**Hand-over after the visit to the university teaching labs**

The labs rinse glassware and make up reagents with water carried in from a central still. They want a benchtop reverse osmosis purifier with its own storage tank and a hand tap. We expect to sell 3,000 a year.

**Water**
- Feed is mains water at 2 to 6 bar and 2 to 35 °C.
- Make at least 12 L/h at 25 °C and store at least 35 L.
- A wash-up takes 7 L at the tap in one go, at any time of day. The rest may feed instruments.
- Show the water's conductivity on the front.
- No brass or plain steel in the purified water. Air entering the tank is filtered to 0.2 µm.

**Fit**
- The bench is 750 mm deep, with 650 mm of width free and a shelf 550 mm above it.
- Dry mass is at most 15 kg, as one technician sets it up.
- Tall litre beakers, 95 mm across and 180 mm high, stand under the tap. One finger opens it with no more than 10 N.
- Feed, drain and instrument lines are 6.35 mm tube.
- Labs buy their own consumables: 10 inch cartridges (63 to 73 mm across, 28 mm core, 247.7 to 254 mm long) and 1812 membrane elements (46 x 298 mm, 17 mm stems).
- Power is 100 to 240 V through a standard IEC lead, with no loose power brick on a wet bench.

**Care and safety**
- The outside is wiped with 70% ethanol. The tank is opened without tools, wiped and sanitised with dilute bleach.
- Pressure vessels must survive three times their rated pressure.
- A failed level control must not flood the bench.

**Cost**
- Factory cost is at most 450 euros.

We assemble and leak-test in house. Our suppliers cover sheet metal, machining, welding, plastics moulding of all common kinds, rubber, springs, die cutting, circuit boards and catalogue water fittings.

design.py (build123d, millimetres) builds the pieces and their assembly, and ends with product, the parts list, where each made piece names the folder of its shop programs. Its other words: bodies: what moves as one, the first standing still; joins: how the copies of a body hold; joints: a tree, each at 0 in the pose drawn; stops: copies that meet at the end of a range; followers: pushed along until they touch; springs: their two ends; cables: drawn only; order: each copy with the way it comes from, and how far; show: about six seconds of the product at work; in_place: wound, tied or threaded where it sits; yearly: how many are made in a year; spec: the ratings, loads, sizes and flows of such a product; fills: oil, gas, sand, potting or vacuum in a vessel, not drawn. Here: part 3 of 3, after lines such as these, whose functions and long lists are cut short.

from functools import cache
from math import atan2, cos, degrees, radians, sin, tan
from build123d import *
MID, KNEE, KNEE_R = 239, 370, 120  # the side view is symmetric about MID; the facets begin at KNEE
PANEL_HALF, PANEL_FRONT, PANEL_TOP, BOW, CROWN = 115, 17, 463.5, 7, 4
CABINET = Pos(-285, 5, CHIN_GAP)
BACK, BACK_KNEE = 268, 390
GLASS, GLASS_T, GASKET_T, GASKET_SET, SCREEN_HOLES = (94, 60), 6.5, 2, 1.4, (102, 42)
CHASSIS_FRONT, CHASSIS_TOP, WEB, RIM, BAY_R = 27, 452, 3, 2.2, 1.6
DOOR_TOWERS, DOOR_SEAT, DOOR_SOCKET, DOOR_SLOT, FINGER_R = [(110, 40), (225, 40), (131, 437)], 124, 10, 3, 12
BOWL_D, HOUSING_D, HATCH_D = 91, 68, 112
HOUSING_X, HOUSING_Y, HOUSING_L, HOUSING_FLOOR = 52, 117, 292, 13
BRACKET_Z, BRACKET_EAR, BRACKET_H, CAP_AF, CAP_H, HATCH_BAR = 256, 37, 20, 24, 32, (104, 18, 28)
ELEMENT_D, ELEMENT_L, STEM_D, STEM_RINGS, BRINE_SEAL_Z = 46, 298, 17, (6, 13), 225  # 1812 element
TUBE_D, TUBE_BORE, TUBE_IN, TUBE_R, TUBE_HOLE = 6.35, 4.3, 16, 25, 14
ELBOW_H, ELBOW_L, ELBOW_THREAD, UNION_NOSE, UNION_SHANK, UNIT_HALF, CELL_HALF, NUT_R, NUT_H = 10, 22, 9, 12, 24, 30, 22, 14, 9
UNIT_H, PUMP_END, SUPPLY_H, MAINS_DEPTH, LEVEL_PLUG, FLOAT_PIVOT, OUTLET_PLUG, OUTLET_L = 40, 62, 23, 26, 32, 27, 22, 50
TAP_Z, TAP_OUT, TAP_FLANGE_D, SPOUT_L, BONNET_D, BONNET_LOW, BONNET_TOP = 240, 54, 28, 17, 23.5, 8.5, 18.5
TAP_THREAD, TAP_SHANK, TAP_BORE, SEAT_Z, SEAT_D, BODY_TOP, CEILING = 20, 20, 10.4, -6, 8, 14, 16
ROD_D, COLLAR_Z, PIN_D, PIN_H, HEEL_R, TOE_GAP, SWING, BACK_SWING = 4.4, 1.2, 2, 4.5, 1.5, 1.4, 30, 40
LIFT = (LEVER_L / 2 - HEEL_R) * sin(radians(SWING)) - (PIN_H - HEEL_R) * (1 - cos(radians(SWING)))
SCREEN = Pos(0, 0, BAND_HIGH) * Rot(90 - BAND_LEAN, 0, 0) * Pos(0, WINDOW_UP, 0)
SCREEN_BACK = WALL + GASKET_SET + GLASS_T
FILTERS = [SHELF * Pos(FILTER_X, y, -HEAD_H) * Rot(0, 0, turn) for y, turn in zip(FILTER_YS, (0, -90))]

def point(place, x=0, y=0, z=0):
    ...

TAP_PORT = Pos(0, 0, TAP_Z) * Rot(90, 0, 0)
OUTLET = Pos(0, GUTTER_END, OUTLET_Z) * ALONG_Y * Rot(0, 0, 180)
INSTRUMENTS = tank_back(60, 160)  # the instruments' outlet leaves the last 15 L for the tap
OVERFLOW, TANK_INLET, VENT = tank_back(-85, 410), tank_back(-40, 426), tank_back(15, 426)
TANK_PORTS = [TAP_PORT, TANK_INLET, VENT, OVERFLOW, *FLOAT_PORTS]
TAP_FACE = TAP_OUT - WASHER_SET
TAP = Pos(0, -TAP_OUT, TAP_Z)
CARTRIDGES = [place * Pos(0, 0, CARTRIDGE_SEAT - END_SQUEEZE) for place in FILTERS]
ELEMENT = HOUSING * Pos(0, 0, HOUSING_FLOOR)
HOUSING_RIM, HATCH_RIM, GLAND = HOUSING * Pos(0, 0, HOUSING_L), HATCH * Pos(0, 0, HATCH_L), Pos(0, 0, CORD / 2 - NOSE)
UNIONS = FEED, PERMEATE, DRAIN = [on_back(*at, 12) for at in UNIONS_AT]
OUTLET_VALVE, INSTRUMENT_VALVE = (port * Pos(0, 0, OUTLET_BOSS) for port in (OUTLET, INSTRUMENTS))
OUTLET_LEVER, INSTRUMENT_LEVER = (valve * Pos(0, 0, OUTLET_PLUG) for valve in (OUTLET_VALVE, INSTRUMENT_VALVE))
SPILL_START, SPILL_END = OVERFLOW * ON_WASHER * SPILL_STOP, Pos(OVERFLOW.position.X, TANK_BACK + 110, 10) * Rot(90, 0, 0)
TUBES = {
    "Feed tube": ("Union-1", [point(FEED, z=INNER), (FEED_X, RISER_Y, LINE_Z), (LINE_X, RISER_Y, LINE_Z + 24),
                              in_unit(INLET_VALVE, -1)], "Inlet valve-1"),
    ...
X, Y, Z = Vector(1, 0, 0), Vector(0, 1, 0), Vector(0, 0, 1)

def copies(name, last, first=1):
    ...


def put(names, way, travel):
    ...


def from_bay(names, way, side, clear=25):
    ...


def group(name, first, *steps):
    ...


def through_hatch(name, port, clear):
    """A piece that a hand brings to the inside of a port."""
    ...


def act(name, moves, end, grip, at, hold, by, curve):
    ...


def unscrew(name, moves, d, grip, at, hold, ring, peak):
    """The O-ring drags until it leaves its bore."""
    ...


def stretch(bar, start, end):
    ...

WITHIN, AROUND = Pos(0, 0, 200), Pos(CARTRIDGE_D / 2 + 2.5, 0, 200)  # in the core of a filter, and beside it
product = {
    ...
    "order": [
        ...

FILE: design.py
        group("membrane", "RO membrane-1", put("Brine seal-1", Z, 90), put(copies("Stem O-ring", 2), -Z, 20)),
        put("@membrane", Z, 340), put("Membrane cap-1", Z, 70),
        # The permeate line is too short to bend in: it is pushed together from the housing outward, and its union comes last
        from_bay(["Permeate tube-1"], Y, X), from_bay(["Conductivity sensor-1"], Y, X), from_bay(["Back nut-2"], -Y, X),
        put("Product tube-1", Y, 90), put("Union-2", Y, 50),
        *[{"put": [f"{name} tube-1"], "in_place": "threaded"} for name in ("Feed", "Sediment", "Filtrate", "Suction", "Pressure", "Concentrate", "Drain")],
        group("side", "Side cover-1", put("Edge seal-1", -X, 20)), put("@side", X, 40), put(copies("Cover screw", 5), X, 30),
        group("lid", "Top cover-1", put(copies("Magnet", 10, 9), -Z, 30)), put("@lid", Z, 50),
        group("door", "Filter door-1", put(copies("Magnet", 6, 4), X, 30)), put("@door", -X, 40),
        group("tap valve", "Tap stem-1", put("Seat cup-1", -Z, 30), put("Tap spring-1", Z, 30), put("Tap bonnet-1", Z, 30),
              put("Tap lever-1", Z, 20), put("Tap pin-1", X, 20)),
        group("tap", "Tap body-1", put("@tap valve", Z, 30), put("Sealing washer-1", Y, 30)),
        group("tank", "Tank-1", put(["Hatch neck-1", *copies("Outlet boss", 2)], Y, 20), put("@tap", -Y, 40),
              through_hatch("Back nut-4", TAP_PORT, 30),  # on a socket with a long extension
              *[step for k, (names, port, clear) in enumerate(zip(
                  (["Union-4"], ["Union-5"], ["Overflow elbow-1"], ["Float switch-1", "Float-1"], ["Float switch-2", "Float-2"]),
                  TANK_PORTS[1:], (30, 30, 30, 85, 85)), 2) for step in (
                  put(f"Sealing washer-{k}", Plane(port).z_dir, 30), put(names, Plane(port).z_dir, clear), through_hatch(f"Back nut-{k + 3}", port, clear))],
              put([*copies("Outlet valve", 2), *copies("Outlet lever", 2)], Y, 30),
              put("Vent filter-1", Plane(VENT).z_dir, 30), put("Hatch O-ring-1", Y, 30), put("Hatch cap-1", Y, 30)),
        put("@tank", X, 100), *[{"put": [f"{name} tube-1"], "in_place": "threaded"} for name in ("Link", "Overflow")],
        put("Overflow valve-1", Y, 30),
    ],
    "show": [{"light": True, "seconds": 1}, {"move": {"start float": 20, "stop float": 20}, "seconds": 1},
             {"move": {"tap": SWING}, "seconds": 1.5}, {"move": {"tap": SWING, "stop float": 0}, "seconds": 1.5}, {"move": {"tap": 0}, "seconds": 1}],
    "spec": {
        "volts": 230, "watts": 60, "bar": 6, "range_c": [2, 35], "grams": 52700,  # with a full tank
        "meets": ["water", "bleach"],  # bleach only in the tank and its fittings, never in the cabinet
        "wetted": [f"{name}-1" for name in (
            "Union", "Regulator", "Elbow", "Filter head", "Filter bowl", "Bowl O-ring", "Sediment cartridge", "Carbon cartridge",
            "Cartridge gasket", "Pressure switch", "Inlet valve", "Pump", "Membrane housing", "Membrane cap", "Housing O-ring", "RO membrane",
            "Brine seal", "Stem O-ring", "Flush valve", "Check valve", "Conductivity sensor", *TUBES, "Tank", "Hatch neck", "Hatch cap",
            "Hatch O-ring", "Float switch", "Float", "Outlet boss", "Outlet valve", "Outlet lever", "Sealing washer", "Tap body", "Seat cup")] + ["Back nut-4"],
        "mates": [["Tap body-1", "G3/8"], ["Filter head-1", "G1/4"], ["Membrane housing-1", "G1/4"]],
        "loads": [{"in": "Membrane housing-1", "bar": 8}, {"in": "Membrane cap-1", "bar": 8},
                  {"in": "Filter bowl-1", "bar": 6}, {"in": "Filter head-1", "bar": 6}, {"joint": "tap", "newtons": 50}],
        "work": [{"drive": "tap", "by": "finger", "out": "stem", "travel": 4}],
        "flows": [
            # Feed to drain and to tank, in the stretches between the filter media, with the inlet valve powered
            stretch(3, FEED * Pos(0, 0, UNION_NOSE - 2), CARTRIDGES[0] * AROUND), stretch(3, CARTRIDGES[0] * WITHIN, CARTRIDGES[1] * AROUND),
            stretch(6, CARTRIDGES[1] * WITHIN, ELEMENT * Pos(STEM_D, 0, ELEMENT_L - 12)),
            stretch(6, ELEMENT * Pos(STEM_D, 0, 12), DRAIN * Pos(0, 0, UNION_NOSE - 2)),
            stretch(0.1, ELEMENT * WITHIN, CABINET.inverse() * TANK_INLET * Pos(0, 0, 4 - UNION_SHANK)),
            {"of": "water", "bar": 0.02, "in": point(TAP, 0, TAP_FACE + TAP_SHANK - 2), "out": point(TAP, z=2 - SPOUT_L),
             "open": {"tap": SWING, "stem": LIFT}, "shut": {"tap": 0, "stem": 0}, "bore": 3},
            {"of": "water", "bar": 0.04, "in": point(OUTLET, z=-4), "out": point(OUTLET_VALVE, z=OUTLET_L - 2),
             "open": {"outlet": 90}, "shut": {"outlet": 0}, "bore": 4},
            {"of": "water", "bar": 0.02, "in": point(INSTRUMENTS, z=-4), "out": point(INSTRUMENT_VALVE, z=OUTLET_L - 2),
             "open": {"instrument outlet": 90}, "shut": {"instrument outlet": 0}, "bore": 4},
            {"of": "water", "bar": 0.01, "in": point(OVERFLOW, z=-14), "out": point(SPILL_END, z=-22), "bore": 9},
        ],
        "acts": [
            {"act": "key press", "mate": "fingertip", "at": point(CABINET * SCREEN, z=GLASS_T - SCREEN_BACK), "hold": "Touchscreen-1",
             "by": ["touch film"], "curve": [[0, 0], [0.1, 1.5]], "source": "usual value"},
            act("draw water", "tap", SWING, "Tap lever-1", point(TAP, 0, 30, BONNET_TOP + 19), "Tank-1",
                ["Tap spring-1", ["Tap lever-1", "Tap bonnet-1"]], [[0, 0], [1, 5], [15, 6.5], [SWING, 8]]),
            act("open low outlet", "outlet", 90, "Outlet lever-1", point(OUTLET_LEVER, -20, 17), "Tank-1",
                [["Outlet lever-1", "Outlet valve-1"]], [[0, 0], [3, 12], [10, 10], [90, 10]]),
            act("open instrument outlet", "instrument outlet", 90, "Outlet lever-2", point(INSTRUMENT_LEVER, -20, 17), "Tank-1",
                [["Outlet lever-2", "Outlet valve-2"]], [[0, 0], [3, 12], [10, 10], [90, 10]]),
            act("pull filter door off", "door", 40, "Filter door-1", point(CABINET, -PANEL_HALF - 12, BACK - 2, MID), "Chassis-1",
                copies("Magnet", 6), [[0, 22], [1, 13], [3, 5], [8, 1], [40, 0]]),
            unscrew("unscrew filter bowl", "sediment bowl", BOWL_D, "Filter bowl-1", point(CABINET * FILTERS[0], -BOWL_D / 2, 0, -45),
                    "Filter head-1", "Bowl O-ring-1", 5000),
            act("lift top cover", "top cover", 40, "Top cover-1", point(CABINET, 0, BACK - 22, CHASSIS_TOP + FINGER_R / 2), "Chassis-1",
                copies("Magnet", 10, 7), [[0, 16], [1, 10], [3, 5], [8, 2], [40, 1.6]]),
            unscrew("unscrew membrane cap with a socket spanner", "membrane cap", HOUSING_D, "Membrane cap-1", point(CABINET * HOUSING_RIM, 0, CAP_AF / 2, CAP_H - 4),
                    "Membrane housing-1", "Housing O-ring-1", 3000),
            # Pliers take the end of the core tube
            act("pull membrane", "membrane", HOUSING_L, "RO membrane-1", point(CABINET * ELEMENT, STEM_D / 2, 0, ELEMENT_L - 6), "Membrane housing-1",
                [[seal, "Membrane housing-1"] for seal in ("Brine seal-1", *copies("Stem O-ring", 2))],
                [[0, 0], [1, 130], [14, 70], [35, 30], [55, 3], [HOUSING_L, 3]]),
            unscrew("open tank hatch", "hatch", HATCH_D, "Hatch cap-1", point(HATCH_RIM, HATCH_BAR[0] / 2 - 9, HATCH_BAR[1] / 2 - 1, HATCH_BAR[2] - 9),
                    "Hatch neck-1", "Hatch O-ring-1", 4000),
            {"act": "push feed tube in", "mate": "tube 6.35", "at": point(CABINET * FEED, z=UNION_NOSE), "hold": "Union-1",
             "by": ["collet and O-ring of the push fitting"], "curve": [[0, 0], [6, 12], [11, 30], [TUBE_IN, 25]], "source": "usual value"},
        ],
    },
}
